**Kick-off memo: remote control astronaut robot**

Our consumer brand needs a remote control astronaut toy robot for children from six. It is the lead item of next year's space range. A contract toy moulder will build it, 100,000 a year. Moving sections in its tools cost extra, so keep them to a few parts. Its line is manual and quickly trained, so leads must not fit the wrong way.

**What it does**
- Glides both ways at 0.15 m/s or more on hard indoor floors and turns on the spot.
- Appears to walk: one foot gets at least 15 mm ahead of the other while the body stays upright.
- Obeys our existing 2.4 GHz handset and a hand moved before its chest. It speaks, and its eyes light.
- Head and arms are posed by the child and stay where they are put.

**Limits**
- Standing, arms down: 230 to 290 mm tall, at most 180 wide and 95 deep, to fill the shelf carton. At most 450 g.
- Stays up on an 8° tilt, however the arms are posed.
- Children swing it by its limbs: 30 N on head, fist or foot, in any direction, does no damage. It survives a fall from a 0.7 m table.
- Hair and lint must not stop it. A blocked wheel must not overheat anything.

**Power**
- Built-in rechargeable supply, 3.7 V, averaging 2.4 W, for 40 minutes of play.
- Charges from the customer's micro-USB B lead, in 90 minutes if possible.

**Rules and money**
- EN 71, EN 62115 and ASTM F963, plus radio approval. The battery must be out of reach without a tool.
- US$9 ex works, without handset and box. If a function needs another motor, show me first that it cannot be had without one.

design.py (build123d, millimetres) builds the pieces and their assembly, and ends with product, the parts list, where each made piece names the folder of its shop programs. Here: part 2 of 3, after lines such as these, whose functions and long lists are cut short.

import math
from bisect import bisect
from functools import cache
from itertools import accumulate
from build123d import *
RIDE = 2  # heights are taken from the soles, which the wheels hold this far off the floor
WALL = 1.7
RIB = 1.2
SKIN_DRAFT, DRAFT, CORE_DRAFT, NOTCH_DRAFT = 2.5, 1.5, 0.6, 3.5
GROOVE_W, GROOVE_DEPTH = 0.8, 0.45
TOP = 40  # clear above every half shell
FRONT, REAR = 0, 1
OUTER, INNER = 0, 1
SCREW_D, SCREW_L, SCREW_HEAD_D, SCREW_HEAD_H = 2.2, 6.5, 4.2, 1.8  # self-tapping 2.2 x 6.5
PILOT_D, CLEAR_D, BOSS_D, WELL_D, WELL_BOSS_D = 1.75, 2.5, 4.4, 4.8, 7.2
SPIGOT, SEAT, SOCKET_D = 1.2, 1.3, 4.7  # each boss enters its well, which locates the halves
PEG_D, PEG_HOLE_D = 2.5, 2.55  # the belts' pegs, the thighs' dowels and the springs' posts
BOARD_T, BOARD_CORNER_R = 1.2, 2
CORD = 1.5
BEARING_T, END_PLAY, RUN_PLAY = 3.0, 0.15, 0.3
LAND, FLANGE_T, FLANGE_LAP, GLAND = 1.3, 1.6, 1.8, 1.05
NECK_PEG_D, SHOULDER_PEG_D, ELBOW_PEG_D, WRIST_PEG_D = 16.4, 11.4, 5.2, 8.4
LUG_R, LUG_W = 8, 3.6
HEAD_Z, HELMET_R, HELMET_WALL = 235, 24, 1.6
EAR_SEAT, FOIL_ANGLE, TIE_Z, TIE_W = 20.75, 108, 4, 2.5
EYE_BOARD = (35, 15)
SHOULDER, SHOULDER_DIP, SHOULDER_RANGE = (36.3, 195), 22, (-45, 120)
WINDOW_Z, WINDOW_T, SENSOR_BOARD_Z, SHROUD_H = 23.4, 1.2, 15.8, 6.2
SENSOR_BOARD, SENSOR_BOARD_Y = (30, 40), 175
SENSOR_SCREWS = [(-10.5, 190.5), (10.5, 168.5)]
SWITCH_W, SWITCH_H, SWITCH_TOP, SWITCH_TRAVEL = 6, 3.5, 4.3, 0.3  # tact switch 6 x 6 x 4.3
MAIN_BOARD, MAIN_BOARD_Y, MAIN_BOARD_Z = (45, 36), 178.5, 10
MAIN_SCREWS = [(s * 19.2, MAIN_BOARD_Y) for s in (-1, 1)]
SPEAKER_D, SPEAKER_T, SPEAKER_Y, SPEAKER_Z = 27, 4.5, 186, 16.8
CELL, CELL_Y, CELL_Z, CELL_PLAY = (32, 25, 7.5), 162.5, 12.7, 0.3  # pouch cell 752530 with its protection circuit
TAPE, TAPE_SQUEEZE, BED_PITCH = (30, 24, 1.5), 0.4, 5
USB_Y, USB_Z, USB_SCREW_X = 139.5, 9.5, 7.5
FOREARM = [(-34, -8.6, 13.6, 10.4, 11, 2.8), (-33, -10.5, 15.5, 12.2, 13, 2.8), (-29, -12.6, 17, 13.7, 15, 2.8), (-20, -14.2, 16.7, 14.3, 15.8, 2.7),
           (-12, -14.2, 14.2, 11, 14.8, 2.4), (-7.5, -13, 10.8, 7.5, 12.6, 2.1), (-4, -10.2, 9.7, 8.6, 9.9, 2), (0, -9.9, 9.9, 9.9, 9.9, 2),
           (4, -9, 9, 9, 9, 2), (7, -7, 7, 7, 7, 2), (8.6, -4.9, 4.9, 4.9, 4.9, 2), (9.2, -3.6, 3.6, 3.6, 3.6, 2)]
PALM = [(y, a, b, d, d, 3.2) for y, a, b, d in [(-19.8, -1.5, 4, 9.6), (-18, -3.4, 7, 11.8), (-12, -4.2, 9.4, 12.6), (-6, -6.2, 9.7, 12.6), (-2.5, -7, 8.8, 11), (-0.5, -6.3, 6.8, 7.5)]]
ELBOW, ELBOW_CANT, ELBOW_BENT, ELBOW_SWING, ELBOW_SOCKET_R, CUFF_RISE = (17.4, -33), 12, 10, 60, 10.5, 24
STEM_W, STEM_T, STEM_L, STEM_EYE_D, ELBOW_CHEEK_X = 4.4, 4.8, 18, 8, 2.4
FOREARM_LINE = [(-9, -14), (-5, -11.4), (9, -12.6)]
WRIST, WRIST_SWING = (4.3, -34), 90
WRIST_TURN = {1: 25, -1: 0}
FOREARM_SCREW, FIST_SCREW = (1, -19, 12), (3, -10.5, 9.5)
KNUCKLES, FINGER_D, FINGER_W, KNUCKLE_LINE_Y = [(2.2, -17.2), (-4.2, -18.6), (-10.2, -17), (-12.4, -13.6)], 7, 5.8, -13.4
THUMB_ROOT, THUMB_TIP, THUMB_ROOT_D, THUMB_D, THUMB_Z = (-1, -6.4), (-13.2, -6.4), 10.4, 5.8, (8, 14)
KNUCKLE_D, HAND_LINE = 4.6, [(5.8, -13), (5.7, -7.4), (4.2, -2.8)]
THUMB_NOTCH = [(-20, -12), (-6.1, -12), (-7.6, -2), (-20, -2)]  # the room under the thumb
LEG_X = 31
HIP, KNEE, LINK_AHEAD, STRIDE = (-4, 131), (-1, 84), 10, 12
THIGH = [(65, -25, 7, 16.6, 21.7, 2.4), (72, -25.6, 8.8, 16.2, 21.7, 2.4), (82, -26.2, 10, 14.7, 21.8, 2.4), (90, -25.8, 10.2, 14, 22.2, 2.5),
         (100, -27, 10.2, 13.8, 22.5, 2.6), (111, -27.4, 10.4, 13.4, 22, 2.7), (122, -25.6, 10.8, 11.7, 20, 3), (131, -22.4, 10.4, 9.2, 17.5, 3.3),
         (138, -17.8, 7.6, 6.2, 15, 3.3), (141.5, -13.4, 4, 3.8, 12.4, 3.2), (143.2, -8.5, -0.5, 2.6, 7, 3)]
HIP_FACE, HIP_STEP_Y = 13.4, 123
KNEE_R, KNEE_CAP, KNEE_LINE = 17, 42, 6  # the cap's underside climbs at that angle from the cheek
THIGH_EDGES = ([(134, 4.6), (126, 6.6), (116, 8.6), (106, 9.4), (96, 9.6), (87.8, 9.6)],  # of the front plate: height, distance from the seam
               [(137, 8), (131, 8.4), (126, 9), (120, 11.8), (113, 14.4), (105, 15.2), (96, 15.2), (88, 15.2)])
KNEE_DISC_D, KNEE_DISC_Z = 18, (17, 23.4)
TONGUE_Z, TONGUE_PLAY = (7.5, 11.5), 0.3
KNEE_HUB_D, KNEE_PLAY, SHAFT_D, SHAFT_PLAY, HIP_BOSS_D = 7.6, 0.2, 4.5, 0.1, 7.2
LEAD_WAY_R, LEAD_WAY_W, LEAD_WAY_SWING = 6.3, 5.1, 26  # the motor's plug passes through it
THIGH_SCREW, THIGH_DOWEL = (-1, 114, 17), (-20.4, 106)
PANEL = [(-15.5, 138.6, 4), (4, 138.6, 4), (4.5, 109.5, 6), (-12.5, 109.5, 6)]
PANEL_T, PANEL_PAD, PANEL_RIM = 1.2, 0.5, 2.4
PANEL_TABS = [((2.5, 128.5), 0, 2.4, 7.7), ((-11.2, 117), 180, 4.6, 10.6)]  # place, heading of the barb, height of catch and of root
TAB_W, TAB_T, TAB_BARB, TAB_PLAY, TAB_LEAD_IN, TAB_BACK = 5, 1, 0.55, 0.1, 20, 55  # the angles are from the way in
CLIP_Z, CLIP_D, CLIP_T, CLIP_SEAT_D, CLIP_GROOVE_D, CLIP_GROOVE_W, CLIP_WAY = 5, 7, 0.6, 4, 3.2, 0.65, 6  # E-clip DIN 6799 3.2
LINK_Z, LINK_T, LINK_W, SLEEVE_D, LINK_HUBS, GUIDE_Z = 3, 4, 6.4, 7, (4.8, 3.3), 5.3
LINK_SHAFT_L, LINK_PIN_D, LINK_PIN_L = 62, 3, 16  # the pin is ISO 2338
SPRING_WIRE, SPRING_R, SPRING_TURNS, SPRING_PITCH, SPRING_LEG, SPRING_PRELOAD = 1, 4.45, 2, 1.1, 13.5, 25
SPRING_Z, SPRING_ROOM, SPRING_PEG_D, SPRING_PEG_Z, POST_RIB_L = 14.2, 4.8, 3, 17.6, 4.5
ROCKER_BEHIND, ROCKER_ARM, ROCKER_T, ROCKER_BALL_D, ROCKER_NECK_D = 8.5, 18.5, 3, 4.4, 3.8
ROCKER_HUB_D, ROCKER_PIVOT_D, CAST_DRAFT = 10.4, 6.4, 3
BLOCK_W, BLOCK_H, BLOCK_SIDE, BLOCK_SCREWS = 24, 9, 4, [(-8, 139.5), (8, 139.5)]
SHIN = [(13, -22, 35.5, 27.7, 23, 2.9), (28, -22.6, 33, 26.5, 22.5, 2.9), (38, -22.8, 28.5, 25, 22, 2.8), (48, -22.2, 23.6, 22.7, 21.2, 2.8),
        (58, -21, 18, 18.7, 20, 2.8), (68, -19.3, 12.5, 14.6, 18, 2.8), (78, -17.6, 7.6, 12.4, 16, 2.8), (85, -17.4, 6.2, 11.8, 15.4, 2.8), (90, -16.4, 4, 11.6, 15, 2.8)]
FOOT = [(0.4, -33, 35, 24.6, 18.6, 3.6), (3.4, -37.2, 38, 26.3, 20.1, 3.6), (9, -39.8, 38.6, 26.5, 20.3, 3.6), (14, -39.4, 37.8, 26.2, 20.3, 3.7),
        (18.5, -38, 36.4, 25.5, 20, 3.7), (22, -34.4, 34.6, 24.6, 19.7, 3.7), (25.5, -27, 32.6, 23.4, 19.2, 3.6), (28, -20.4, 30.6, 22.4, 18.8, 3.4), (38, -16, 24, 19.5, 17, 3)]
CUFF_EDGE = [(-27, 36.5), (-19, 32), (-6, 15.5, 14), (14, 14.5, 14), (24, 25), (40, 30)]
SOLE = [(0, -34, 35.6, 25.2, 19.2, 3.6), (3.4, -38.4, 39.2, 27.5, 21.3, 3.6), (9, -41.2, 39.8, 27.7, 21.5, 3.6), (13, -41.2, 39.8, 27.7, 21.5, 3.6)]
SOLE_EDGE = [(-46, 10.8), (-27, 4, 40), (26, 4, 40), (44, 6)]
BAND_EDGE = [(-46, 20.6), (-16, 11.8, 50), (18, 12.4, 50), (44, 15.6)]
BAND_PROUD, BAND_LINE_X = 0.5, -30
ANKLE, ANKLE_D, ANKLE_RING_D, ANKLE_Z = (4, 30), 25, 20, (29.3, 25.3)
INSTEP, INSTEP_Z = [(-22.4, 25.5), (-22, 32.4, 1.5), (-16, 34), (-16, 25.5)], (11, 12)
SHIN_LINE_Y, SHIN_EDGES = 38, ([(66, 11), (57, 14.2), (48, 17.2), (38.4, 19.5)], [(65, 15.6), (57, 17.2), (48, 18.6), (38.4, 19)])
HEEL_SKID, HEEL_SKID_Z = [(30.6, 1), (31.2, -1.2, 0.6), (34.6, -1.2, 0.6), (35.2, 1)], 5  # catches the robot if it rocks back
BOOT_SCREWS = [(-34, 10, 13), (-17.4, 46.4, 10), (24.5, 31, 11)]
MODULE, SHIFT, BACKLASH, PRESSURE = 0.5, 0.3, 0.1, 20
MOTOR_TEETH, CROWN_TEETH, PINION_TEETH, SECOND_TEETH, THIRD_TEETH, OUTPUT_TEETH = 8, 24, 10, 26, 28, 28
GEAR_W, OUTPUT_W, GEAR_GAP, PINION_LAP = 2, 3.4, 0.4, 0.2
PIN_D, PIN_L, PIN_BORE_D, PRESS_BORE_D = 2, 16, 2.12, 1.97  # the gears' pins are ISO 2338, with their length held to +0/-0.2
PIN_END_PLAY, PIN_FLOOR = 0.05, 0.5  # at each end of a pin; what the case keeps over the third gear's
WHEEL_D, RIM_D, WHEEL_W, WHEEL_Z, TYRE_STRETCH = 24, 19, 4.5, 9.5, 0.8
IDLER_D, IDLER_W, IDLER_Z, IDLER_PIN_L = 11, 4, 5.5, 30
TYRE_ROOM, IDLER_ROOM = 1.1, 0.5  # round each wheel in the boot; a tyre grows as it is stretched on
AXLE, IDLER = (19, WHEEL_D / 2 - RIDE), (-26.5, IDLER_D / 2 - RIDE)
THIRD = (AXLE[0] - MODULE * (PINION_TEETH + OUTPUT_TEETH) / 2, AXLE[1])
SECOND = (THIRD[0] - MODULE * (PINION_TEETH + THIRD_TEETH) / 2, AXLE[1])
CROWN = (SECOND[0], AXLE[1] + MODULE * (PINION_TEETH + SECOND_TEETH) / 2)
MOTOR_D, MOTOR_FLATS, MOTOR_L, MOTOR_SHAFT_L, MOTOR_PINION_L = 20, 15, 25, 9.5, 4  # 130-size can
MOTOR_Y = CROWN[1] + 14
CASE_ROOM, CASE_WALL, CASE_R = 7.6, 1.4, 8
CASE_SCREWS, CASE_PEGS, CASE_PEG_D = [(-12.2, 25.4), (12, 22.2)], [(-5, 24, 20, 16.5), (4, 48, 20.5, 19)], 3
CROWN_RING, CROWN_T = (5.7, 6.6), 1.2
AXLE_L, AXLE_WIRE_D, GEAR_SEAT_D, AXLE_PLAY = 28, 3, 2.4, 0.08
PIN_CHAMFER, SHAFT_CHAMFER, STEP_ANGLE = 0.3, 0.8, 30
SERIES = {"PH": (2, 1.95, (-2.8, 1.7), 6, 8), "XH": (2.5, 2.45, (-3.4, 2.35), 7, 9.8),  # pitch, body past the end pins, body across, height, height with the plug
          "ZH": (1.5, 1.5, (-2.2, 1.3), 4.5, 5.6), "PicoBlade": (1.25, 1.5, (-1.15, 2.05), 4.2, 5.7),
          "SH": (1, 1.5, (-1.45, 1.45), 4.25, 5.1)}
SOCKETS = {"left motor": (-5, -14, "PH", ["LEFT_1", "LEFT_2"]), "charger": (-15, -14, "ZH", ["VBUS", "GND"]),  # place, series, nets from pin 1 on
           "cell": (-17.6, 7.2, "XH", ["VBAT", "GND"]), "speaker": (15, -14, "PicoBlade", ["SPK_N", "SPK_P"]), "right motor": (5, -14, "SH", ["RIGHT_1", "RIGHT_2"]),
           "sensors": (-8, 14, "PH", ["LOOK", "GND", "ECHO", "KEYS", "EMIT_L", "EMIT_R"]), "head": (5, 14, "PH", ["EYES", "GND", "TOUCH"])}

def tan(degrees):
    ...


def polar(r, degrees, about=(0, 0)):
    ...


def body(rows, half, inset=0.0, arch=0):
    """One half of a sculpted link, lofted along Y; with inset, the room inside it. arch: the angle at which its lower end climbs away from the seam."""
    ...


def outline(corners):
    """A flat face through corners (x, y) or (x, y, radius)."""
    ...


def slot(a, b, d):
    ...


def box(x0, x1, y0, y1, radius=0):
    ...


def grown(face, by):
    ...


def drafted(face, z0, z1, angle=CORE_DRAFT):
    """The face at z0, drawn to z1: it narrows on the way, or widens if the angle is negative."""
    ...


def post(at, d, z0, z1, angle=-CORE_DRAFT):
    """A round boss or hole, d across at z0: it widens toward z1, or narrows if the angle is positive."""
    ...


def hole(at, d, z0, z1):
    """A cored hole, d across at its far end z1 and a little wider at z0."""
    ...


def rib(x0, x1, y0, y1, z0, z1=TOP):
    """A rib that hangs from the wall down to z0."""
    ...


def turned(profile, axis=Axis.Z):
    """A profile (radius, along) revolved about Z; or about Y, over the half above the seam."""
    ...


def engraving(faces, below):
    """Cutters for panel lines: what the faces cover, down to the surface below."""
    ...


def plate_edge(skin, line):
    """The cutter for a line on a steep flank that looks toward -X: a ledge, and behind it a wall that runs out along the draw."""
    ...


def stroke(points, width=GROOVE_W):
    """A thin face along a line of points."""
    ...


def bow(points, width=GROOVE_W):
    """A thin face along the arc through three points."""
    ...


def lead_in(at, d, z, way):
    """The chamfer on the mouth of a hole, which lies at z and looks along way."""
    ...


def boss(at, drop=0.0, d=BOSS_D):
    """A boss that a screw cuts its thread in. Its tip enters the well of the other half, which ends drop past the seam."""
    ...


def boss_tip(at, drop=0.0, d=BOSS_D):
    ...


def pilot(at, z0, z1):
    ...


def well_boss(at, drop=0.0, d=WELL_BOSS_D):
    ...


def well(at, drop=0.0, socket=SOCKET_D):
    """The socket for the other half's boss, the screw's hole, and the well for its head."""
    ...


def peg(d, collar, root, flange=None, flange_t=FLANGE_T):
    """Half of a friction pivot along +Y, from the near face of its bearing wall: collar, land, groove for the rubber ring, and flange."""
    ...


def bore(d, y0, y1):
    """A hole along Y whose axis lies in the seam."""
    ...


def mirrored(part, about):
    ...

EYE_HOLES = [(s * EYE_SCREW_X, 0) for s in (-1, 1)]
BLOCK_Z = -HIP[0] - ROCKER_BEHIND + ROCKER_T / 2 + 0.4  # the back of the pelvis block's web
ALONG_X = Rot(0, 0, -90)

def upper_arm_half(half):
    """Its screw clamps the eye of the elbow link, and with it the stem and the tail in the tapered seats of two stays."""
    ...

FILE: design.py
@cache
def forearm_half(half):
    wrist, lug_y = Pos(*WRIST), BEARING_T + 0.4
    swing = ELBOW_SWING if half == FRONT else 0
    with BuildPart() as room:
        add(body(FOREARM, half, WALL - 0.1))
        add(wrist * drafted(box(-20, 20, -5, BEARING_T), -0.5, TOP, -CORE_DRAFT), mode=Mode.SUBTRACT)
        add([rib(s * (ELBOW_CHEEK_X + 0.15), s * (ELBOW_CHEEK_X + BEARING_T - 0.3), -5, 12, -1) for s in (-1, 1)], mode=Mode.SUBTRACT)
        add(boss(FOREARM_SCREW) if half == FRONT else well_boss(FOREARM_SCREW), mode=Mode.SUBTRACT)
        if half == REAR:  # the wrist's stops
            add([wrist * rib(s * (LUG_R - 1.4), s * (LUG_R + 0.4), 2, lug_y + FLANGE_T, LUG_W / 2) for s in (-1, 1)], mode=Mode.SUBTRACT)
    with BuildPart() as way:  # the slot for the elbow link, whose ends are the elbow's stops
        lift = polar(STEM_T / 2, swing + 90)
        extrude(Plane.YZ * outline([(3, -1), (14, -1), polar(13, swing, lift), polar(5, swing, lift)]), ELBOW_CHEEK_X + 0.05, both=True)
        draft(way.faces().filter_by(Axis.X), Plane.XY, CORE_DRAFT)
    with BuildPart() as shell:
        add(body(FOREARM, half))
        add(room.part, mode=Mode.SUBTRACT)
        add(wrist * bore(WRIST_PEG_D + RUN_PLAY, -1, BEARING_T + 1), mode=Mode.SUBTRACT)
        add(ALONG_X * bore(ELBOW_PEG_D + RUN_PLAY, -6, 6), mode=Mode.SUBTRACT)
        add(way.part, mode=Mode.SUBTRACT)
        if half == FRONT:
            add(boss_tip(FOREARM_SCREW))
            add(pilot(FOREARM_SCREW, -SPIGOT, FOREARM_SCREW[2]), mode=Mode.SUBTRACT)
            add(engraving([box(-7, 12, -29.6, -29.6 + GROOVE_W), stroke(FOREARM_LINE)], body(FOREARM, half, GROOVE_DEPTH)), mode=Mode.SUBTRACT)
        else:
            add(well(FOREARM_SCREW), mode=Mode.SUBTRACT)
    return shell.part


def padded(face, z0, z1, radius):
    """A drafted pad with its top edge rounded."""
    with BuildPart() as pad:
        add(drafted(face, z0, z1, DRAFT))
        fillet(pad.edges().group_by(Axis.Z)[-1], radius)
    return pad.part


@cache
def fist_half(half):
    """The palm and two curled fingers; the front half has the thumb too."""
    bones = list(zip(KNUCKLES, KNUCKLES[1:]))
    with BuildPart() as room:
        add(body(PALM, half, 1.5))
        add([drafted(slot(a, b, FINGER_D - 3.6 - 0.15 * k), -0.2, 2 * FINGER_W - 2 - 0.3 * k, 1) for k, (a, b) in enumerate(bones)])
        if half == FRONT:
            add(post(THUMB_ROOT, THUMB_ROOT_D - 3.2, -0.2, THUMB_Z[1] - 0.8, DRAFT))
        add(boss(FIST_SCREW) if half == FRONT else well_boss(FIST_SCREW), mode=Mode.SUBTRACT)
    with BuildSketch() as lines:  # the plate on the back of the hand
        add(box(5.2, 12, KNUCKLE_LINE_Y, KNUCKLE_LINE_Y + GROOVE_W))
        if half == FRONT:
            add(bow(HAND_LINE, GROOVE_W - 0.1))
    with BuildPart() as shell:
        add(body(PALM, half))
        add(engraving(lines.faces(), body(PALM, half, GROOVE_DEPTH - 0.1)), mode=Mode.SUBTRACT)
        for k, (a, b) in enumerate(bones):
            add(padded(slot(a, b, FINGER_D + 0.3 - 0.25 * k), 0, FINGER_W - 0.1 * k, 0.4))
            add(padded(slot(a, b, FINGER_D - 0.9 - 0.25 * k), FINGER_W - 1, 2 * FINGER_W - 0.3 * k, 1.9))
        add([padded(Pos(*at) * Face(Wire.make_circle(KNUCKLE_D / 2)), FINGER_W + 2, 2 * FINGER_W + 0.5, 0.9) for at in KNUCKLES[1:3]])
        add(peg(WRIST_PEG_D, 5.6, 1.6))
        if half == FRONT:
            add(padded(Pos(*THUMB_ROOT) * Face(Wire.make_circle(THUMB_ROOT_D / 2 + 0.2)), 0, THUMB_Z[1] + 1, 2.6))
            add(padded(slot(THUMB_ROOT, THUMB_TIP, THUMB_D + 0.4), 0, THUMB_Z[1], 2.1) - drafted(outline(THUMB_NOTCH), -1, THUMB_Z[0], NOTCH_DRAFT))
            add(drafted(box(-LUG_W / 2, LUG_W / 2, BEARING_T + 0.5, BEARING_T + FLANGE_T + 0.3), 4, LUG_R))  # meets the wrist's stops
            add(drafted(slot((-9.4, THUMB_TIP[1]), THUMB_TIP, THUMB_D - 2.8), THUMB_Z[0] - 0.1, THUMB_Z[1] - 1.5, 1), mode=Mode.SUBTRACT)
        add(room.part, mode=Mode.SUBTRACT)
        add(bore(3.2, -3, 8), mode=Mode.SUBTRACT)
        if half == FRONT:
            add(boss_tip(FIST_SCREW))
            add(pilot(FIST_SCREW, -SPIGOT, FIST_SCREW[2]), mode=Mode.SUBTRACT)
        else:
            add(well(FIST_SCREW), mode=Mode.SUBTRACT)
    return shell.part


def arm_piece(part, half, side):
    part = mirrored(part, Plane.XY) if half == REAR else part
    return mirrored(part, Plane.YZ) if side < 0 else part


def make_left_upper_arm_front():
    return arm_piece(upper_arm_half(FRONT), FRONT, 1)


def make_left_upper_arm_rear():
    return arm_piece(upper_arm_half(REAR), REAR, 1)


def make_right_upper_arm_front():
    return arm_piece(upper_arm_half(FRONT), FRONT, -1)


def make_right_upper_arm_rear():
    return arm_piece(upper_arm_half(REAR), REAR, -1)


def make_left_forearm_front():
    return arm_piece(forearm_half(FRONT), FRONT, 1)


def make_left_forearm_rear():
    return arm_piece(forearm_half(REAR), REAR, 1)


def make_right_forearm_front():
    return arm_piece(forearm_half(FRONT), FRONT, -1)


def make_right_forearm_rear():
    return arm_piece(forearm_half(REAR), REAR, -1)


def make_left_fist_front():
    return arm_piece(fist_half(FRONT), FRONT, 1)


def make_left_fist_rear():
    return arm_piece(fist_half(REAR), REAR, 1)


def make_right_fist_front():
    return arm_piece(fist_half(FRONT), FRONT, -1)


def make_right_fist_rear():
    return arm_piece(fist_half(REAR), REAR, -1)


# ================================================================ Legs

LINK_TOP, LINK_FOOT = (HIP[0] - LINK_AHEAD, HIP[1]), (KNEE[0] - LINK_AHEAD, KNEE[1])
KNEE_DROP = TONGUE_Z[INNER] + TONGUE_PLAY
SPRING_SLANT = math.degrees(math.asin((SPRING_R + SPRING_WIRE / 2 + SPRING_PEG_D / 2) / LINK_AHEAD))  # the front leg passes under the boot's peg
SPRING_ANGLE = 360 * SPRING_TURNS + 270 + SPRING_SLANT
POST_R = SPRING_R + SPRING_WIRE / 2 + PEG_D / 2
SPRING_POST = (KNEE[0] - POST_R, KNEE[1] + SPRING_LEG - 4)
KEEPER_TURN = 90 + SPRING_SLANT - STRIDE - 2  # the keeper holds the spring wound until the boot is in, and is just clear of it at the end of the stride
SPRING_KEEPER = polar(SPRING_LEG - 1.2, KEEPER_TURN + 90, polar(POST_R, KEEPER_TURN, KNEE))


def arc_slot(radius, middle, swing, d):
    """A slot round the hip's axis."""
    with BuildSketch() as sketch:
        with BuildLine():
            arc = CenterArc(HIP, radius, middle - swing, 2 * swing)
        SlotArc(arc, d)
    return sketch.face()


def knee_profile(radius, cap):
    """The side view of the thigh: its cheeks end in an arc about the knee, and its cap climbs from them toward the front."""
    foot = polar(radius, 270 - cap, KNEE)
    tip, heel = polar(32, 180 - cap, foot), polar(radius, -20, KNEE)
    with BuildSketch() as sketch:
        with BuildLine():
            ThreePointArc(foot, polar(radius, -60, KNEE), heel)
            Polyline(heel, (heel[0] + 4, heel[1] + 11), (heel[0] + 4, 150), (tip[0], 150), tip, foot)
        make_face()
    return sketch.face()


def thigh_body(half, inset=0.0):
    with BuildPart() as thigh:
        add(body(THIGH, half, inset))
        add(drafted(knee_profile(KNEE_R - inset, KNEE_CAP), -1, 30, 1), mode=Mode.INTERSECT)
        d, z = KNEE_DISC_D / 2 - inset, KNEE_DISC_Z[half] - inset
        add(Pos(*KNEE) * turned([(0, 1), (d + 0.4, 1), (d, z) if inset else (d, z, 1), (0, z)]))
        if half == INNER:  # the step that clears the pelvis
            face, y = HIP_FACE - inset, HIP_STEP_Y - inset * 0.4
            with BuildSketch(Plane.YZ):
                add(outline([(150, face), (y, face), (y - 15, face + 13), (150, face + 13)]))
            extrude(amount=40, both=True, mode=Mode.SUBTRACT)
    return thigh.part


def tongue_notch(half):
    return drafted(outline([(-21.7, 60), (14, 60), (14, KNEE[1] + 2.2), (-21.7, KNEE[1] - 0.3)]), -1, TONGUE_Z[half] + TONGUE_PLAY + 0.1, NOTCH_DRAFT)


def thigh_lines(half):
    """The arch over the knee cap, and the edge of the front plate that stands on it."""
    foot = polar(KNEE_R - KNEE_LINE, 270 - KNEE_CAP, KNEE)
    arch = engraving([stroke([polar(14, 180 - KNEE_CAP, foot), polar(30, 180 - KNEE_CAP, foot)])], body(THIGH, half, GROOVE_DEPTH))
    return [*arch, plate_edge(body(THIGH, half), THIGH_EDGES[half])]


def tab_frames():
    """For each of the panel's snap tabs: a frame whose X points the way of its barb, the height of its catch, and that of its root."""
    return [(Pos(*at) * Rot(0, 0, heading), catch, root) for at, heading, catch, root in PANEL_TABS]


def tab_way(out, more=0.0):
    """The plan of a tab's slot, with room behind the tab to bend."""
    return box(-TAB_T - TAB_BARB - 0.2 - more, out + more, -TAB_W / 2 - 0.25 - more, TAB_W / 2 + 0.25 + more)


def thrust_ribs(z, reach):
    """A cross round the knee's boss, on which the boot or the spring bears."""
    return [Pos(*KNEE) * Rot(0, 0, a) * rib(-reach, reach, -RIB / 2, RIB / 2, z) for a in (0, 90)]


@cache
def thigh_outer():
    clip_way = (HIP[0], HIP[1] - CLIP_WAY)
    with BuildPart() as room:
        add(thigh_body(OUTER, WALL))
        add([drafted(slot(HIP, clip_way, CLIP_D + 2.8), CLIP_Z - WALL, TOP, -CORE_DRAFT), post(HIP, HIP_BOSS_D, -1, CLIP_Z)], mode=Mode.SUBTRACT)
        add([well_boss(THIGH_SCREW), post(THIGH_DOWEL, PEG_D, -1, TOP)], mode=Mode.SUBTRACT)
        add([tab * drafted(tab_way(TAB_BARB + 0.2, 1.1), catch, TOP, -CORE_DRAFT) for tab, catch, _ in tab_frames()], mode=Mode.SUBTRACT)
        add([boss(KNEE, KNEE_DROP), *thrust_ribs(TONGUE_Z[OUTER] + TONGUE_PLAY, 4)], mode=Mode.SUBTRACT)
    with BuildPart() as shell:
        add(thigh_body(OUTER))
        add(thigh_lines(OUTER), mode=Mode.SUBTRACT)
        add(tongue_notch(OUTER) - post(KNEE, 12, -2, TOP, 0), mode=Mode.SUBTRACT)
        add(room.part, mode=Mode.SUBTRACT)
        add([boss_tip(KNEE, KNEE_DROP), post(THIGH_DOWEL, PEG_D, 0, -2.5, DRAFT)])
        add([hole(HIP, SHAFT_D + SHAFT_PLAY, -1, CLIP_Z + 1), drafted(slot(HIP, clip_way, CLIP_D + 0.3), CLIP_Z, TOP, -CORE_DRAFT)], mode=Mode.SUBTRACT)
        add([well(THIGH_SCREW), pilot(KNEE, -KNEE_DROP - SPIGOT, 4)], mode=Mode.SUBTRACT)
        for tab, catch, _ in tab_frames():  # a slot, and in it the ledge that the barb goes under
            add([tab * drafted(tab_way(TAB_PLAY), catch - 0.5, TOP, -CORE_DRAFT), tab * drafted(tab_way(TAB_BARB + 0.2, -0.1), catch + 2, TOP, -CORE_DRAFT)], mode=Mode.SUBTRACT)
    return shell.part


@cache
def thigh_inner():
    """Its guide traps the sleeve of the leg link behind the link shaft's slot, so that the shaft finds it in the closed leg."""
    rocker, spring_foot = (HIP[0] + ROCKER_BEHIND, HIP[1]), SPRING_Z - SPRING_ROOM / 2
    guide = lambda more: arc_slot(LINK_AHEAD, 180, STRIDE, SLEEVE_D + 0.3 + more)
    with BuildPart() as room:
        add(thigh_body(INNER, WALL))
        add([post(HIP, HIP_BOSS_D, -1, TOP), boss(THIGH_SCREW), post(THIGH_DOWEL, PEG_D + 2.4, -1, TOP), well_boss(KNEE, KNEE_DROP)], mode=Mode.SUBTRACT)
        add(drafted(slot(HIP, THIGH_SCREW[:2], RIB), 2, TOP, -CORE_DRAFT), mode=Mode.SUBTRACT)  # stays the hip's boss
        add(drafted(guide(2 * RIB), GUIDE_Z, TOP, -CORE_DRAFT) - drafted(guide(0), HIP_FACE - WALL, GUIDE_Z - 1, -CORE_DRAFT), mode=Mode.SUBTRACT)
        add([*(post(at, PEG_D - 0.05, spring_foot, TOP) for at in (SPRING_POST, SPRING_KEEPER)), *thrust_ribs(spring_foot + SPRING_ROOM, SPRING_R + SPRING_WIRE / 2)], mode=Mode.SUBTRACT)
        add(Pos(*SPRING_POST) * rib(-POST_RIB_L, 0, -RIB / 2, RIB / 2, spring_foot), mode=Mode.SUBTRACT)  # backs the post against the spring's leg
    with BuildPart() as shell:
        add(thigh_body(INNER))
        add(thigh_lines(INNER), mode=Mode.SUBTRACT)
        add(tongue_notch(INNER) - post(KNEE, 12, -2, TOP, 0), mode=Mode.SUBTRACT)
        add(room.part, mode=Mode.SUBTRACT)
        add(boss_tip(THIGH_SCREW))
        add([hole(HIP, SHAFT_D + SHAFT_PLAY, -1, HIP_FACE + 1), lead_in(HIP, SHAFT_D + SHAFT_PLAY, HIP_FACE, 1), post(THIGH_DOWEL, PEG_D + 0.2, -1, 11, CORE_DRAFT)], mode=Mode.SUBTRACT)
        add([pilot(THIGH_SCREW, -SPIGOT, THIGH_SCREW[2]), well(KNEE, KNEE_DROP)], mode=Mode.SUBTRACT)
        stop = STRIDE - math.degrees(0.2 / LINK_AHEAD)
        ways = [arc_slot(LINK_AHEAD, 180, stop, SHAFT_D + 0.4),  # for the link shaft: its ends are the hip's stops
                arc_slot(LEAD_WAY_R, 90, LEAD_WAY_SWING, LEAD_WAY_W),
                slot((rocker[0] - 0.2, rocker[1]), (rocker[0] + 0.3, rocker[1]), ROCKER_BALL_D + 0.2)]  # for the rocker
        add([drafted(way, HIP_FACE - 4, TOP, 0) for way in ways], mode=Mode.SUBTRACT)
    return shell.part


def tab_reliefs(length=3):
    """What a slide takes from the face of each tab: it leaves the barb, whose sloping back lets the panel be prised off."""
    back = lambda x: (TAB_PLAY - x) / tan(TAB_BACK)
    return [tab * Solid.extrude(Plane.XZ.offset(-TAB_W / 2 - 1) * outline([(0, catch + back(0)), (1, catch + back(1)), (length, catch - 1), (length, root + length * tan(1)), (0, root)]),
                                (0, -TAB_W - 2, 0)) for tab, catch, root in tab_frames()]


@cache
def thigh_panel_blank():
    with BuildPart() as panel:
        add(body(THIGH, OUTER, -PANEL_T))
        add(drafted(outline(PANEL), 3, 18, 4), mode=Mode.INTERSECT)
        add(body(THIGH, OUTER, -PANEL_T - PANEL_PAD) & drafted(grown(outline(PANEL), -PANEL_RIM), 3, 18, 4))
        add(body(THIGH, OUTER, -0.08), mode=Mode.SUBTRACT)
        for tab, catch, _ in tab_frames():
            blade = drafted(box(-TAB_T, TAB_BARB, -TAB_W / 2, TAB_W / 2), catch - 2.2, 18, -CORE_DRAFT)
            add(tab * blade.split(Plane((0, 0, catch - 2.2), z_dir=(-1, 0, tan(TAB_LEAD_IN))), Keep.TOP) & body(THIGH, OUTER, -PANEL_T / 2))
    return panel.part


@cache
def thigh_panel():
    """Snaps on over the thigh's screw and the hip's clip."""
    with BuildPart() as panel:
        add(thigh_panel_blank())
        add(tab_reliefs(), mode=Mode.SUBTRACT)
    return panel.part


def under(edge, by=0.0):
    """All of the side view below a line."""
    return outline([(edge[0][0], -10), *((c[0], c[1] + by, *c[2:]) for c in edge), (edge[-1][0], -10)])


def boot_body(half, inset=0.0):
    """Shin and foot in one, with the ankle's disc and the tongue that enters the thigh."""
    with BuildPart() as boot:
        add(body(SHIN, half, inset))
        add(drafted(grown(under(CUFF_EDGE), inset), -1, 32, -DRAFT), mode=Mode.SUBTRACT)
        add(drafted(knee_profile(KNEE_R + 0.3 + inset, KNEE_CAP - STRIDE), TONGUE_Z[half] - inset, 30, -1), mode=Mode.SUBTRACT)
        add(body(FOOT, half, inset))
        r, z = ANKLE_D / 2 - inset, ANKLE_Z[half] - inset
        add(Pos(*ANKLE) * turned([(0, 12), (r + 1, 12), (r, z) if inset else (r, z, 1), (0, z)]))
    return boot.part


@cache
def boot_half(half):
    case_z, link_side = CASE_ROOM + CASE_WALL + 0.1, LINK_HUBS[1] + 0.2 + (-LINK_Z if half == OUTER else LINK_Z)
    hub_z = TONGUE_Z[half] - 3.5
    knee_d = BOSS_D + KNEE_PLAY + 2 * tan(CORE_DRAFT) * (KNEE_DROP + SPIGOT - (2 * hub_z if half == INNER else 0))  # the thigh's boss tapers toward the inner side
    with BuildPart() as room:
        add(boot_body(half, WALL))
        add([boss(at) if half == OUTER else well_boss(at) for at in BOOT_SCREWS], mode=Mode.SUBTRACT)
        add([post(at, 5.4, case_z, TOP) for at in CASE_PEGS], mode=Mode.SUBTRACT)
        add([post(IDLER, 5.6, IDLER_Z + IDLER_W + 0.4, TOP), post(LINK_FOOT, 5.4, link_side, TOP), post(KNEE, KNEE_HUB_D, hub_z, TOP)], mode=Mode.SUBTRACT)
    with BuildPart() as band:
        add(body(FOOT, half, -BAND_PROUD))
        add(drafted(under(BAND_EDGE), -1, 32, 1), mode=Mode.INTERSECT)
        add(drafted(under(SOLE_EDGE, -1), -1, 32, -1), mode=Mode.SUBTRACT)
        add(drafted(box(BAND_LINE_X, BAND_LINE_X + GROOVE_W, 0, 30), 10, TOP, 0), mode=Mode.SUBTRACT)
    with BuildPart() as sole:
        add(body(SOLE, half))
        add(drafted(under(SOLE_EDGE), -1, 32, 1), mode=Mode.INTERSECT)
    with BuildPart() as shell:
        add(boot_body(half))
        add(engraving([box(-30, -13, SHIN_LINE_Y, SHIN_LINE_Y + GROOVE_W)], body(SHIN, half, GROOVE_DEPTH)), mode=Mode.SUBTRACT)
        add(plate_edge(body(SHIN, half), SHIN_EDGES[half]), mode=Mode.SUBTRACT)
        add(band.part)
        add(sole.part)
        add([drafted(outline(INSTEP), 0, INSTEP_Z[half], DRAFT), drafted(outline(HEEL_SKID), 0, HEEL_SKID_Z, DRAFT)])
        add(room.part, mode=Mode.SUBTRACT)
        ring, z = ANKLE_RING_D / 2, ANKLE_Z[half]
        add(Pos(*ANKLE) * turned([(ring - 0.5, z + 0.1), (ring - 0.3, z - 0.5), (ring + 0.3, z - 0.5), (ring + 0.5, z + 0.1)]), mode=Mode.SUBTRACT)
        mouth = drafted(outline([(-20, 85.5), (-13.5, 85.5), (-12.5, 87.6), (3, 87.6), (3, 95), (-20, 95)]), -1, TONGUE_Z[half] - WALL - 0.1)
        add(mouth.split(Plane((1.8, 0, 0), z_dir=(-1, 0, -tan(NOTCH_DRAFT))), Keep.TOP), mode=Mode.SUBTRACT)  # lets in link and leads, above the boss of the link's pin
        tyre_z, idler_z = WHEEL_Z + WHEEL_W + 0.6, IDLER_Z + IDLER_W + 0.3
        openings = [(SECOND[0] - CASE_R - CASE_WALL - 0.4, AXLE[0] + 10.8, case_z + 0.2), (AXLE[0] - 10.4, AXLE[0] + 10.4, tyre_z),
                    (IDLER[0] - IDLER_D / 2 - 0.6, IDLER[0] + IDLER_D / 2 + 0.6, idler_z)]
        add([drafted(box(x0, x1, -3, 3.8), -1, z, NOTCH_DRAFT) for x0, x1, z in openings], mode=Mode.SUBTRACT)
        add([hole(AXLE, WHEEL_D + 2 * TYRE_ROOM, -1, tyre_z), hole(IDLER, IDLER_D + 2 * IDLER_ROOM, -1, idler_z)], mode=Mode.SUBTRACT)  # the wheels' wells
        add([post(KNEE, knee_d, 0, TOP), hole(LINK_FOOT, LINK_PIN_D + 0.05, 0, TONGUE_Z[half] - 1.2), hole(IDLER, PIN_D + 0.05, 0, IDLER_PIN_L / 2 + 0.3)], mode=Mode.SUBTRACT)
        add([post(at, CASE_PEG_D + 0.2, case_z - 1, at[2 + half], CORE_DRAFT) for at in CASE_PEGS], mode=Mode.SUBTRACT)
        if half == OUTER:
            add([boss_tip(at) for at in BOOT_SCREWS])
            add([pilot(at, -SPIGOT, at[2]) for at in BOOT_SCREWS], mode=Mode.SUBTRACT)
        else:
            add([well(at) for at in BOOT_SCREWS], mode=Mode.SUBTRACT)
            r, foot = SPRING_PEG_D / 2, TONGUE_Z[half]
            add(Pos(*LINK_FOOT) * turned([(0, foot - 0.5), (r, foot - 0.5), (r - 0.04, SPRING_PEG_Z - 1.2), (r - 0.8, SPRING_PEG_Z), (0, SPRING_PEG_Z)]))  # for the knee's spring
    return shell.part


def make_leg_link():
    """The second bar of the thigh's parallelogram, which keeps the torso upright over the boot."""
    foot, (sleeve, hub) = (0, -math.dist(LINK_TOP, LINK_FOOT)), LINK_HUBS
    with BuildPart() as link:
        add(drafted(slot((0, 0), foot, LINK_W), 0, LINK_T / 2, CORE_DRAFT))
        add([post(foot, LINK_W - 0.6, 0, hub, CORE_DRAFT), post((0, 0), SLEEVE_D, 0, LINK_T / 2 + 0.4, CORE_DRAFT)])
        mirror(about=Plane.XY)
        add(post((0, 0), SLEEVE_D, 0, sleeve, CORE_DRAFT))
        add([hole((0, 0), SHAFT_D + SHAFT_PLAY, -hub, sleeve), hole(foot, LINK_PIN_D + SHAFT_PLAY, -hub, hub)], mode=Mode.SUBTRACT)
        add(lead_in((0, 0), SHAFT_D + SHAFT_PLAY, sleeve, 1), mode=Mode.SUBTRACT)
    return link.part


def spring_path():
    """Front leg, coils and upper leg of the knee spring's wire."""
    high = SPRING_PITCH * SPRING_ANGLE / 360
    coils = Rot(0, 0, 90 + SPRING_SLANT) * Edge.make_helix(SPRING_PITCH, high, SPRING_R, center=(0, 0, -high / 2), lefthand=True)
    first, last = (Vector((coils % t).X, (coils % t).Y).normalized() * SPRING_LEG for t in (0, 1))
    return [Edge.make_line(coils @ 0 - first, coils @ 0), coils, Edge.make_line(coils @ 1, coils @ 1 + last)]


def make_knee_spring():
    """Wound between boot and thigh, it centres the legs and keeps 5 N in the link, which takes up the play of all four pivots."""
    path = Wire(spring_path())
    with BuildPart() as spring:
        with BuildSketch(Plane(path @ 0, z_dir=path % 0)):
            Circle(SPRING_WIRE / 2)
        sweep(path=path, is_frenet=False)
    return spring.part


def shaft_holes(length=BLOCK_SIDE + 2):
    """The pelvis block's four shaft seats, drawn out sideways."""
    return [Solid.make_cylinder(SHAFT_D / 2 - 0.015, length, Plane((s * (BLOCK_W / 2 - BLOCK_SIDE - 1), HIP[1], -y), z_dir=(s, 0, 0))) for s in (-1, 1) for y in (HIP[0], LINK_TOP[0])]


def pelvis_block_blank():
    x, y0, y1, front = BLOCK_W / 2, HIP[1] - BLOCK_H / 2, HIP[1] + BLOCK_H / 2, -LINK_TOP[0] + 3.6
    pivot, top = BLOCK_Z - 0.4 - ROCKER_T - 0.2, BLOCK_SCREWS[0][1] + 3
    with BuildPart() as block:
        add(drafted(box(-x, x, y0, y1, 2), BLOCK_Z, front))
        add(drafted(box(-x + BLOCK_SIDE, x - BLOCK_SIDE, y0 + WALL, y1 - WALL, 0.6), front, BLOCK_Z + WALL), mode=Mode.SUBTRACT)
        add(drafted(outline([(-x + 1.5, y1 - 1), (x - 1.5, y1 - 1), (x - 1, top, 2), (-x + 1, top, 2)]), BLOCK_Z, BLOCK_Z + WALL, DRAFT))
        add([post((0, HIP[1]), ROCKER_PIVOT_D, pivot, BLOCK_Z), post((0, HIP[1]), ROCKER_PIVOT_D + 1.4, BLOCK_Z - 0.3, BLOCK_Z), drafted(box(-2.2, 2.2, y0 + 1, y1 - 1), BLOCK_Z + 1, 1.6)])
        add([post(at, CLEAR_D, -5, 0, 0) for at in BLOCK_SCREWS] + [pilot((0, HIP[1]), pivot, 2)], mode=Mode.SUBTRACT)
    return block.part


def make_pelvis_block():
    """Carries the hip shaft, the link shaft and the rocker's pivot."""
    with BuildPart() as block:
        add(pelvis_block_blank())
        add(shaft_holes(), mode=Mode.SUBTRACT)
    return block.part

def make_rocker():
    """A die-cast see-saw whose ball ends sit in the thighs: one leg goes back as the other goes forward."""
    with BuildPart() as rocker:
        with BuildSketch() as arms:
            Circle(ROCKER_HUB_D / 2)
            Polygon((0, 3.8), (-13, 2), (-13, -2), (0, -3.8), (13, -2), (13, 2), align=None)
        add(drafted(arms.face(), 0, ROCKER_T / 2, CAST_DRAFT))
        add(post((0, 0), ROCKER_PIVOT_D + 0.3, 0, ROCKER_T, -CAST_DRAFT), mode=Mode.SUBTRACT)
        r, neck = ROCKER_BALL_D / 2, ROCKER_NECK_D / 2
        with BuildSketch() as ball_end:
            add(outline([(0, 10), (1.2, 10), (neck, 13.2), (neck, ROCKER_ARM), (0, ROCKER_ARM)]))
            with Locations((0, ROCKER_ARM)):
                Circle(r)
            add(box(0, r + 1, 0, ROCKER_ARM + r + 1), mode=Mode.INTERSECT)
        add([Rot(0, 0, a) * Solid.revolve(ball_end.face(), 180, Axis((0, 0, 0), (0, -1, 0))) for a in (90, -90)])
        mirror(about=Plane.XY)
    return rocker.part


HIP_SHAFT_END, CLIP_X = LEG_X + CLIP_Z + 3, LEG_X + CLIP_Z + 0.1
SHAFT_KNURL = (BLOCK_W / 2 - BLOCK_SIDE, BLOCK_W / 2)  # both shafts bite in the block's left wall


def pin_profile(d, length, c):
    r, end = d / 2, length / 2
    return [(0, -end), (r - c, -end), (r, c - end), (r, end - c), (r - c, end), (0, end)]


def make_link_shaft():
    """Hardened and knurled wire."""
    with BuildPart() as shaft:
        add(turned(pin_profile(SHAFT_D, LINK_SHAFT_L, SHAFT_CHAMFER)))
    return shaft.part


def hip_shaft_profile(grooved=True):
    r, seat, g, step = SHAFT_D / 2, CLIP_SEAT_D / 2, CLIP_GROOVE_D / 2, CLIP_X - 0.4
    groove = [(seat, CLIP_X), (g, CLIP_X), (g, CLIP_X + CLIP_GROOVE_W), (seat, CLIP_X + CLIP_GROOVE_W)] if grooved else []
    end = [(r, step - (r - seat) / tan(STEP_ANGLE)), (seat, step), *groove, (seat, HIP_SHAFT_END - SHAFT_CHAMFER), (seat - SHAFT_CHAMFER, HIP_SHAFT_END), (0, HIP_SHAFT_END)]
    return [*((x, -z) for x, z in end[::-1]), *end]


def make_hip_shaft():
    """Hardened and knurled wire; each end is stepped down, and has a rolled groove for a clip."""
    with BuildPart() as shaft:
        add(turned(hip_shaft_profile()))
    return shaft.part


def leg_piece(part, half, side):
    """Z points to the robot's left on both legs."""
    return part if (half == OUTER) == (side > 0) else mirrored(part, Plane.XY)


def make_left_thigh_outer():
    return leg_piece(thigh_outer(), OUTER, 1)


def make_left_thigh_inner():
    return leg_piece(thigh_inner(), INNER, 1)


def make_left_thigh_panel():
    return leg_piece(thigh_panel(), OUTER, 1)


def make_left_boot_outer():
    return leg_piece(boot_half(OUTER), OUTER, 1)


def make_left_boot_inner():
    return leg_piece(boot_half(INNER), INNER, 1)


def make_right_thigh_outer():
    return leg_piece(thigh_outer(), OUTER, -1)


def make_right_thigh_inner():
    return leg_piece(thigh_inner(), INNER, -1)


def make_right_thigh_panel():
    return leg_piece(thigh_panel(), OUTER, -1)


def make_right_boot_outer():
    return leg_piece(boot_half(OUTER), OUTER, -1)


def make_right_boot_inner():
    return leg_piece(boot_half(INNER), INNER, -1)


# ================================================================ Foot drive, the same in both boots but for the motor's plug

CROWN_FACE = -(MODULE * (MOTOR_TEETH / 2 + 1 + SHIFT) + 0.15)  # the floor between the crown's teeth
SECOND_Z = -1.2
THIRD_Z = SECOND_Z + GEAR_W + GEAR_GAP
OUTPUT_Z = THIRD_Z + GEAR_W + GEAR_GAP
OUTPUT_HUB, OUTPUT_HUB_D = 4, 4
JOURNAL_D = {1: GEAR_SEAT_D, -1: AXLE_WIRE_D}  # of the axle, in the case and in its lid
GEAR_SPANS = {CROWN: (CROWN_FACE - CROWN_T, THIRD_Z), SECOND: (SECOND_Z, THIRD_Z + GEAR_W + PINION_LAP),
              THIRD: (THIRD_Z, OUTPUT_Z + OUTPUT_W + PINION_LAP), AXLE: (OUTPUT_Z - OUTPUT_HUB, OUTPUT_Z + OUTPUT_W)}
PIN_MIDDLES = {CROWN: 0, SECOND: 0, THIRD: CASE_ROOM + CASE_WALL - PIN_FLOOR - PIN_END_PLAY - PIN_L / 2}  # the third gear runs close to the case's wall, so its pin reaches deeper into it


def half_tooth(teeth, shift, radius):
    """Half the angle that an involute tooth takes at that radius, in degrees."""
    pitch, pressure = MODULE * teeth / 2, math.radians(PRESSURE)
    involute = lambda a: math.tan(a) - a
    thick = MODULE * (math.pi / 2 + 2 * shift * math.tan(pressure)) - BACKLASH / 2
    return math.degrees(thick / (2 * pitch) + involute(pressure) - involute(math.acos(min(pitch * math.cos(pressure) / radius, 1))))


def teeth_face(teeth, shift):
    pitch = MODULE * teeth / 2
    root, tip, base = pitch - MODULE * (1.25 - shift), pitch + MODULE * (0.95 + shift), pitch * math.cos(math.radians(PRESSURE))
    radii = [base, (base + tip) / 2, tip]
    with BuildSketch() as wheel:
        with BuildLine():
            for middle in (360 * k / teeth for k in range(teeth)):
                flanks = [[polar(r, middle + s * half_tooth(teeth, shift, r)) for r in (root, *radii)] for s in (-1, 1)]
                for flank in flanks:
                    Line(*flank[:2])
                    ThreePointArc(*flank[1:])
                Line(flanks[0][-1], flanks[1][-1])
                Line(flanks[1][0], polar(root, middle + 360 / teeth - half_tooth(teeth, shift, root)))
        make_face()
    return wheel.face()


def axle_bore(d, z0, z1):
    r = d / 2
    return turned([(0, z0), (r + 0.2, z0), (r, z0 + 0.3), (r, z1 - 0.3), (r + 0.2, z1), (0, z1)])


def make_motor_pinion():
    with BuildPart() as pinion:
        extrude(teeth_face(MOTOR_TEETH, SHIFT), MOTOR_PINION_L, dir=(0, 0, 1))
        add(axle_bore(PRESS_BORE_D, 0, MOTOR_PINION_L), mode=Mode.SUBTRACT)
    return pinion.part


def crown_tooth_section(radius):
    """Across one face tooth: a rack tooth that suits the motor pinion at this radius."""
    rolling = radius * MOTOR_TEETH / CROWN_TEETH
    slope = math.tan(math.acos(MODULE * MOTOR_TEETH / 2 * math.cos(math.radians(PRESSURE)) / rolling))
    half = math.radians(180 / MOTOR_TEETH - half_tooth(MOTOR_TEETH, SHIFT, rolling)) * rolling - BACKLASH / 2
    high = 2.2 * MODULE
    foot, top = (min(half + (-CROWN_FACE - z - rolling) * slope, math.pi * radius / CROWN_TEETH - 0.15) for z in (0, high))
    return Plane.YZ.offset(radius) * outline([(-foot, 0), (foot, 0), (top, high), (-top, high)])


def make_crown_gear():
    length = THIRD_Z - CROWN_FACE
    with BuildPart() as tooth:
        loft([crown_tooth_section(r) for r in CROWN_RING], ruled=True)
    with BuildPart() as gear:
        with Locations((0, 0, -CROWN_T / 2)):
            Cylinder(CROWN_RING[1] + 0.05, CROWN_T)
        extrude(teeth_face(PINION_TEETH, SHIFT), length, dir=(0, 0, 1))
        with PolarLocations(0, CROWN_TEETH):
            add(tooth.part)
        add(axle_bore(PIN_BORE_D, -CROWN_T, length), mode=Mode.SUBTRACT)
    return gear.part


def cluster(teeth, at):
    length = GEAR_SPANS[at][1] - GEAR_SPANS[at][0]
    with BuildPart() as gear:
        extrude(teeth_face(teeth, -SHIFT), GEAR_W, dir=(0, 0, 1))
        extrude(Pos(0, 0, GEAR_W) * teeth_face(PINION_TEETH, SHIFT), length - GEAR_W, dir=(0, 0, 1))
        add(axle_bore(PIN_BORE_D, 0, length), mode=Mode.SUBTRACT)
    return gear.part


def make_second_gear():
    return cluster(SECOND_TEETH, SECOND)


def make_third_gear():
    return cluster(THIRD_TEETH, THIRD)


def make_output_gear():
    with BuildPart() as gear:
        extrude(teeth_face(OUTPUT_TEETH, -SHIFT), OUTPUT_W, dir=(0, 0, 1))
        add(post((0, 0), OUTPUT_HUB_D, -OUTPUT_HUB, 0, -0.5))
        add(axle_bore(GEAR_SEAT_D - PIN_D + PRESS_BORE_D, -OUTPUT_HUB, OUTPUT_W), mode=Mode.SUBTRACT)
    return gear.part


def case_half(way):
    """way: 1 for the half on the +Z side, whose bosses take the screws; -1 for its lid."""
    r, motor, top = CASE_R + CASE_WALL, MOTOR_D / 2 + 0.2 + CASE_WALL, MOTOR_Y + MOTOR_L + 0.2 + CASE_WALL
    ends = {at: way * span[way > 0] + END_PLAY for at, span in GEAR_SPANS.items()}
    shape = outline([(SECOND[0] - r + 0.3, AXLE[1] - r, 5), (AXLE[0] + r, AXLE[1] - r, 8), (AXLE[0] + r, AXLE[1] + 8, 8), (motor, MOTOR_Y - 2), (motor, top, 2), (-motor, top, 2),
                     (-motor, MOTOR_Y - 2), (-17, CROWN[1] + 11, 3), (-17, CROWN[1] + 2, 3), (SECOND[0] - r + 0.3, CROWN[1] - 2)])
    with BuildPart() as room:
        add(drafted(grown(shape, -CASE_WALL), 0, CASE_ROOM))
        add(rib(-14, 14, MOTOR_Y - 1.5, MOTOR_Y - 0.15, -1, 10), mode=Mode.SUBTRACT)
        add([post(at, JOURNAL_D[way] + 2.2 if at == AXLE else 4, z, 10) for at, z in ends.items()], mode=Mode.SUBTRACT)
        add([boss(at) if way > 0 else well_boss(at) for at in CASE_SCREWS], mode=Mode.SUBTRACT)
    with BuildPart() as case:
        add(drafted(shape, 0, CASE_ROOM + CASE_WALL, 1))
        fillet(case.edges().group_by(Axis.Z)[-1], 0.8)
        add(room.part, mode=Mode.SUBTRACT)
        add([post(at, 4, z, 10).split(Plane.XY, Keep.BOTTOM) for at, z in ends.items() if z < 0] + [post(at, CASE_PEG_D, CASE_ROOM + CASE_WALL, 13, 1) for at in CASE_PEGS])
        add([hole(at, PIN_D + 0.03, -5, way * z + PIN_L / 2 + PIN_END_PLAY) for at, z in PIN_MIDDLES.items()] + [hole(AXLE, JOURNAL_D[way] + AXLE_PLAY, -5, CASE_ROOM + CASE_WALL + 0.1)], mode=Mode.SUBTRACT)
        add([Pos(CROWN[0], MOTOR_Y) * bore(6.15, -3, 1), drafted(box(-8.4, 8.4, top - 3, top + 1), -1, 5.3)], mode=Mode.SUBTRACT)  # the motor's nose and end cap
        if way > 0:
            add([boss_tip(at) for at in CASE_SCREWS])
            add([pilot(at, -SPIGOT, CASE_ROOM) for at in CASE_SCREWS], mode=Mode.SUBTRACT)
        else:
            add([well(at) for at in CASE_SCREWS], mode=Mode.SUBTRACT)
    return case.part


def make_gear_case():
    return case_half(1)


def make_gear_case_lid():
    return mirrored(case_half(-1), Plane.XY)


AXLE_KNURLS = [(-AXLE_L / 2 + 1, -WHEEL_Z - 0.5), (OUTPUT_Z - OUTPUT_HUB + 1, OUTPUT_Z + OUTPUT_W - 1), (WHEEL_Z + 0.5, AXLE_L / 2 - 1)]


def axle_profile():
    """From the lid's end: wheel seat, thick journal, gear seat with the thin journal, wheel seat. Each step's cone lies in the lead-in of the hub that stops on it."""
    end, c = AXLE_L / 2, PIN_CHAMFER
    wheel, seat, wire = PIN_D / 2, GEAR_SEAT_D / 2, AXLE_WIRE_D / 2
    step = lambda low, high, z, way: [(low, z + way * 0.3), (high, z + way * (0.3 - (high - low) / tan(STEP_ANGLE)))][::-way]
    return [(0, -end), (wheel - c, -end), (wheel, c - end), *step(wheel, wire, -WHEEL_Z, -1), *step(seat, wire, OUTPUT_Z - OUTPUT_HUB, 1),
            *step(wheel, seat, WHEEL_Z, 1), (wheel, end - c), (wheel - c, end), (0, end)]


def make_axle():
    """Stepped, so that the wheels' knurls (2.2 over the teeth) pass through the output gear and both bearings without touching them."""
    with BuildPart() as axle:
        add(turned(axle_profile()))
    return axle.part


def make_idler_pin():
    with BuildPart() as pin:
        add(turned(pin_profile(PIN_D, IDLER_PIN_L, PIN_CHAMFER)))
    return pin.part


TYRE_FROM = 0.9


def make_drive_wheel():
    r = RIM_D / 2
    with BuildPart() as wheel:
        add(turned([(0, 0), (r + 0.8, 0), (r + 0.75, TYRE_FROM), (r + 0.02, TYRE_FROM), (r - 0.03, WHEEL_W), (r - 1.3, WHEEL_W), (r - 1.4, 1.4, 0.4), (2.5, 1.4, 0.4), (2.4, WHEEL_W), (0, WHEEL_W)]))
        add(axle_bore(PRESS_BORE_D, 0, WHEEL_W), mode=Mode.SUBTRACT)
    return wheel.part


def make_tyre():
    """Drawn smaller than its rim, on which it is stretched."""
    r, width = (RIM_D - TYRE_STRETCH) / 2, WHEEL_W - TYRE_FROM
    with BuildPart() as tyre:
        add(turned([(r, 0), (WHEEL_D / 2, 0, 0.6), (WHEEL_D / 2, width, 0.6), (r, width)]))
    return tyre.part


def make_idler_wheel():
    r, hub = IDLER_D / 2, IDLER_Z - 0.1
    with BuildPart() as wheel:
        add(turned([(0, -hub), (2.1, -hub), (2.2, IDLER_W - 1.5), (r - 1.4, IDLER_W - 1.5), (r - 1.3, 0), (r - 0.3, 0), (r, 0.6), (r - 0.05, IDLER_W - 0.3), (r - 0.35, IDLER_W), (0, IDLER_W)]))
        add(hole((0, 0), PIN_BORE_D, -hub, IDLER_W), mode=Mode.SUBTRACT)
    return wheel.part


# ================================================================ Boards

def board(size, holes):
    with BuildPart() as blank:
        with BuildSketch():
            RectangleRounded(*size, BOARD_CORNER_R)
            with Locations(*holes):
                Circle(CLEAR_D / 2, mode=Mode.SUBTRACT)
        extrude(amount=BOARD_T)
    return blank.part


MAIN_HOLES = [(-x, y - MAIN_BOARD_Y) for x, y in MAIN_SCREWS]
SENSOR_HOLES = [(x, y - SENSOR_BOARD_Y) for x, y in SENSOR_SCREWS]


def make_main_board():
    return board(MAIN_BOARD, MAIN_HOLES)


def make_sensor_board():
    return board(SENSOR_BOARD, SENSOR_HOLES)


def make_eye_board():
    return board(EYE_BOARD, EYE_HOLES)


# ================================================================ Bought parts

def make_screw(head=None):
    r = SCREW_D / 2
    collar = [(head / 2, 0), (head / 2, 0.6), (SCREW_HEAD_D / 2, 0.6)] if head else [(SCREW_HEAD_D / 2, 0)]
    with BuildPart() as screw:
        add(turned([(0, -SCREW_L), (0.2, -SCREW_L), (r, 1.76 - SCREW_L), (r, 0), *collar, (SCREW_HEAD_D / 2, 1.05), (1.4, SCREW_HEAD_H), (0, SCREW_HEAD_H)]))
        with Locations((0, 0, SCREW_HEAD_H)):
            Box(2, 0.5, 1.8, mode=Mode.SUBTRACT)
            Box(0.5, 2, 1.8, mode=Mode.SUBTRACT)
    return screw.part


def make_rocker_screw():
    return make_screw(head=8)


def make_pin(d, length):
    with BuildPart() as pin:
        Cylinder(d / 2, length, align=(Align.CENTER, Align.CENTER, Align.MIN))
        chamfer(pin.edges().filter_by(GeomType.CIRCLE), d / 10)
    return pin.part


def make_clip():
    with BuildPart() as clip:
        with BuildSketch():
            Circle(CLIP_D / 2)
            Circle(CLIP_GROOVE_D / 2, mode=Mode.SUBTRACT)
            with Locations((2, 0)):
                Rectangle(4, CLIP_GROOVE_D - 0.5, mode=Mode.SUBTRACT)
        extrude(amount=CLIP_T)
    return clip.part


def ring_bore(peg_d):
    return round(peg_d - 2 * GLAND - 0.2)


def make_ring(peg_d):
    with BuildPart() as ring:
        Torus((ring_bore(peg_d) + CORD) / 2, CORD / 2)
    return ring.part


def make_motor():
    with BuildPart() as can:
        with BuildSketch():
            Circle(MOTOR_D / 2)
            Rectangle(MOTOR_D, MOTOR_FLATS, mode=Mode.INTERSECT)
        extrude(amount=-MOTOR_L)
        add([post((0, 0), 6, 0, 1.6, 0), post((0, 0), 10, -MOTOR_L, -MOTOR_L - 2, 0)])
        with Locations((-7, 0, -MOTOR_L - 1.2), (7, 0, -MOTOR_L - 1.2)):
            Box(0.4, 2, 2.4)
        add(post((0, 0), PIN_D + 0.06, 2, -MOTOR_L, 0), mode=Mode.SUBTRACT)
    return can.part


def make_motor_shaft():
    with BuildPart() as shaft:
        add(post((0, 0), PIN_D, -MOTOR_L + 0.1, MOTOR_SHAFT_L, 0))
        chamfer(shaft.edges().group_by(Axis.Z)[-1], 0.2)
    return shaft.part


def make_cell():
    with BuildPart() as cell:
        Box(*CELL, align=(Align.CENTER, Align.CENTER, Align.MIN))
        fillet(cell.edges().filter_by(Axis.Y), 1.5)
    return cell.part


def make_cell_tape():
    with BuildPart() as tape:
        Box(*TAPE, align=(Align.CENTER, Align.CENTER, Align.MIN))
    return tape.part


def make_cable_tie():
    """Round the helmet's lower post and the three leads."""
    with BuildPart() as tie:
        with BuildSketch():
            add([slot((0, 0), (1.2, 0), 4.8), box(-1, 2.2, 1.7, 4.7)])
            add(slot((0, 0), (1.2, 0), 3.15), mode=Mode.SUBTRACT)
        extrude(amount=TIE_W)
    return tie.part


def make_speaker():
    r = SPEAKER_D / 2
    with BuildPart() as speaker:
        add(turned([(0, 0.8), (r - 1.5, 0.4), (r - 1.5, 0), (r, 0), (r, 2), (8, 2.8), (7, SPEAKER_T), (0, SPEAKER_T)]))
    return speaker.part


def make_charging_socket():
    """Micro-USB B on a flange; its mouth points to -Z."""
    with BuildPart() as socket:
        with BuildSketch():
            SlotCenterToCenter(2 * USB_SCREW_X, 6)
            with Locations((-USB_SCREW_X, 0), (USB_SCREW_X, 0)):
                Circle(CLEAR_D / 2, mode=Mode.SUBTRACT)
        extrude(amount=BOARD_T)
        extrude(box(-3.9, 3.9, -1.45, 1.45, 0.8), 7.6, dir=(0, 0, -1))
        extrude(Pos(0, 0, -3) * box(-3.45, 3.45, -0.95, 0.95, 0.5), 5, dir=(0, 0, -1), mode=Mode.SUBTRACT)
    return socket.part


def make_switch():
    with BuildPart() as switch:
        Box(SWITCH_W, SWITCH_W, SWITCH_H, align=(Align.CENTER, Align.CENTER, Align.MIN))
        add(post((0, 0), 3.6, SWITCH_H - 1.5, SWITCH_H, 0), mode=Mode.SUBTRACT)
    return switch.part


def make_switch_plunger():
    with BuildPart() as plunger:
        add(post((0, 0), 3.5, SWITCH_H - 1.5 + SWITCH_TRAVEL, SWITCH_TOP, 0))
    return plunger.part


def make_emitter():
    with BuildPart() as lamp:
        add(turned([(0, 0), (1.9, 0), (1.9, 1), (1.5, 1), (1.5, 5.2, 1.4), (0, 5.2)]))
    return lamp.part


def connector_sizes(name):
    _, _, series, nets = SOCKETS[name]
    pitch, end, across, high, plugged = SERIES[series]
    return pitch * (len(nets) - 1) / 2 + end, *across, high, plugged


def make_header(name):
    w, y0, y1, high, _ = connector_sizes(name)
    with BuildPart() as header:
        extrude(box(-w, w, y0, y1), high, dir=(0, 0, 1))
        extrude(Pos(0, 0, 1.5) * box(-w + 0.5, w - 0.5, y0 + 0.5, y1 - 0.5), high, dir=(0, 0, 1), mode=Mode.SUBTRACT)
        extrude(Pos(0, 0, 1.5) * box(-0.5, 0.5, 0, y1 + 1), high, dir=(0, 0, 1), mode=Mode.SUBTRACT)
    return header.part


def make_plug(name):
    w, y0, y1, high, plugged = connector_sizes(name)
    with BuildPart() as plug:
        extrude(Pos(0, 0, 1.5) * box(-w + 0.49, w - 0.49, y0 + 0.5, y1 - 0.5), high - 1.5, dir=(0, 0, 1))
        extrude(Pos(0, 0, 2) * box(-0.4, 0.4, 0, y1), high - 2, dir=(0, 0, 1))  # the key
        extrude(Pos(0, 0, high) * box(-w, w, y0, y1), plugged - high, dir=(0, 0, 1))
    return plug.part


def connector_kind(name):
    _, _, series, nets = SOCKETS[name]
    return f"{len(nets)}-way" if series == "PH" else series


def socket_pin(name, net):
    """Where a net's pin lies on the main board."""
    x, y, series, nets = SOCKETS[name]
    return x + SERIES[series][0] * (nets.index(net) - (len(nets) - 1) / 2), y


# ================================================================ Where everything stands

SIDES = (1, -1)  # left, right
BASE = Pos(0, 0, RIDE)
TORSO = BASE * Rot(90, 0, 0)
HEAD = Pos(0, 0, HEAD_Z) * TORSO
FOIL_AT = HEAD * Rot(-FOIL_ANGLE, 0, 0)
MAIN = TORSO * Pos(0, MAIN_BOARD_Y, MAIN_BOARD_Z) * Rot(0, 180, 0)
ON_SENSORS = TORSO * Pos(0, 0, SENSOR_BOARD_Z)
FLIP, UPRIGHT = Rot(180, 0, 0), Rot(-90, 0, 0)
ARM = {s: TORSO * Pos(s * SHOULDER[0], SHOULDER[1]) for s in SIDES}
ELBOW_AT = {s: ARM[s] * Pos(s * ELBOW[0], ELBOW[1]) * Rot(0, 0, s * ELBOW_CANT) for s in SIDES}
FOREARM_AT = {s: ELBOW_AT[s] * Rot(-ELBOW_BENT, 0, 0) for s in SIDES}
FIST_AT = {s: FOREARM_AT[s] * Pos(s * WRIST[0], WRIST[1]) * Rot(0, -s * WRIST_TURN[s], 0) for s in SIDES}
LEG = {s: BASE * Pos(s * LEG_X, 0, 0) * Plane.YZ.location for s in SIDES}
RING_Y = LAND + CORD / 2 + 0.1
ROCKER_AT = TORSO * Pos(0, HIP[1], -HIP[0] - ROCKER_BEHIND)
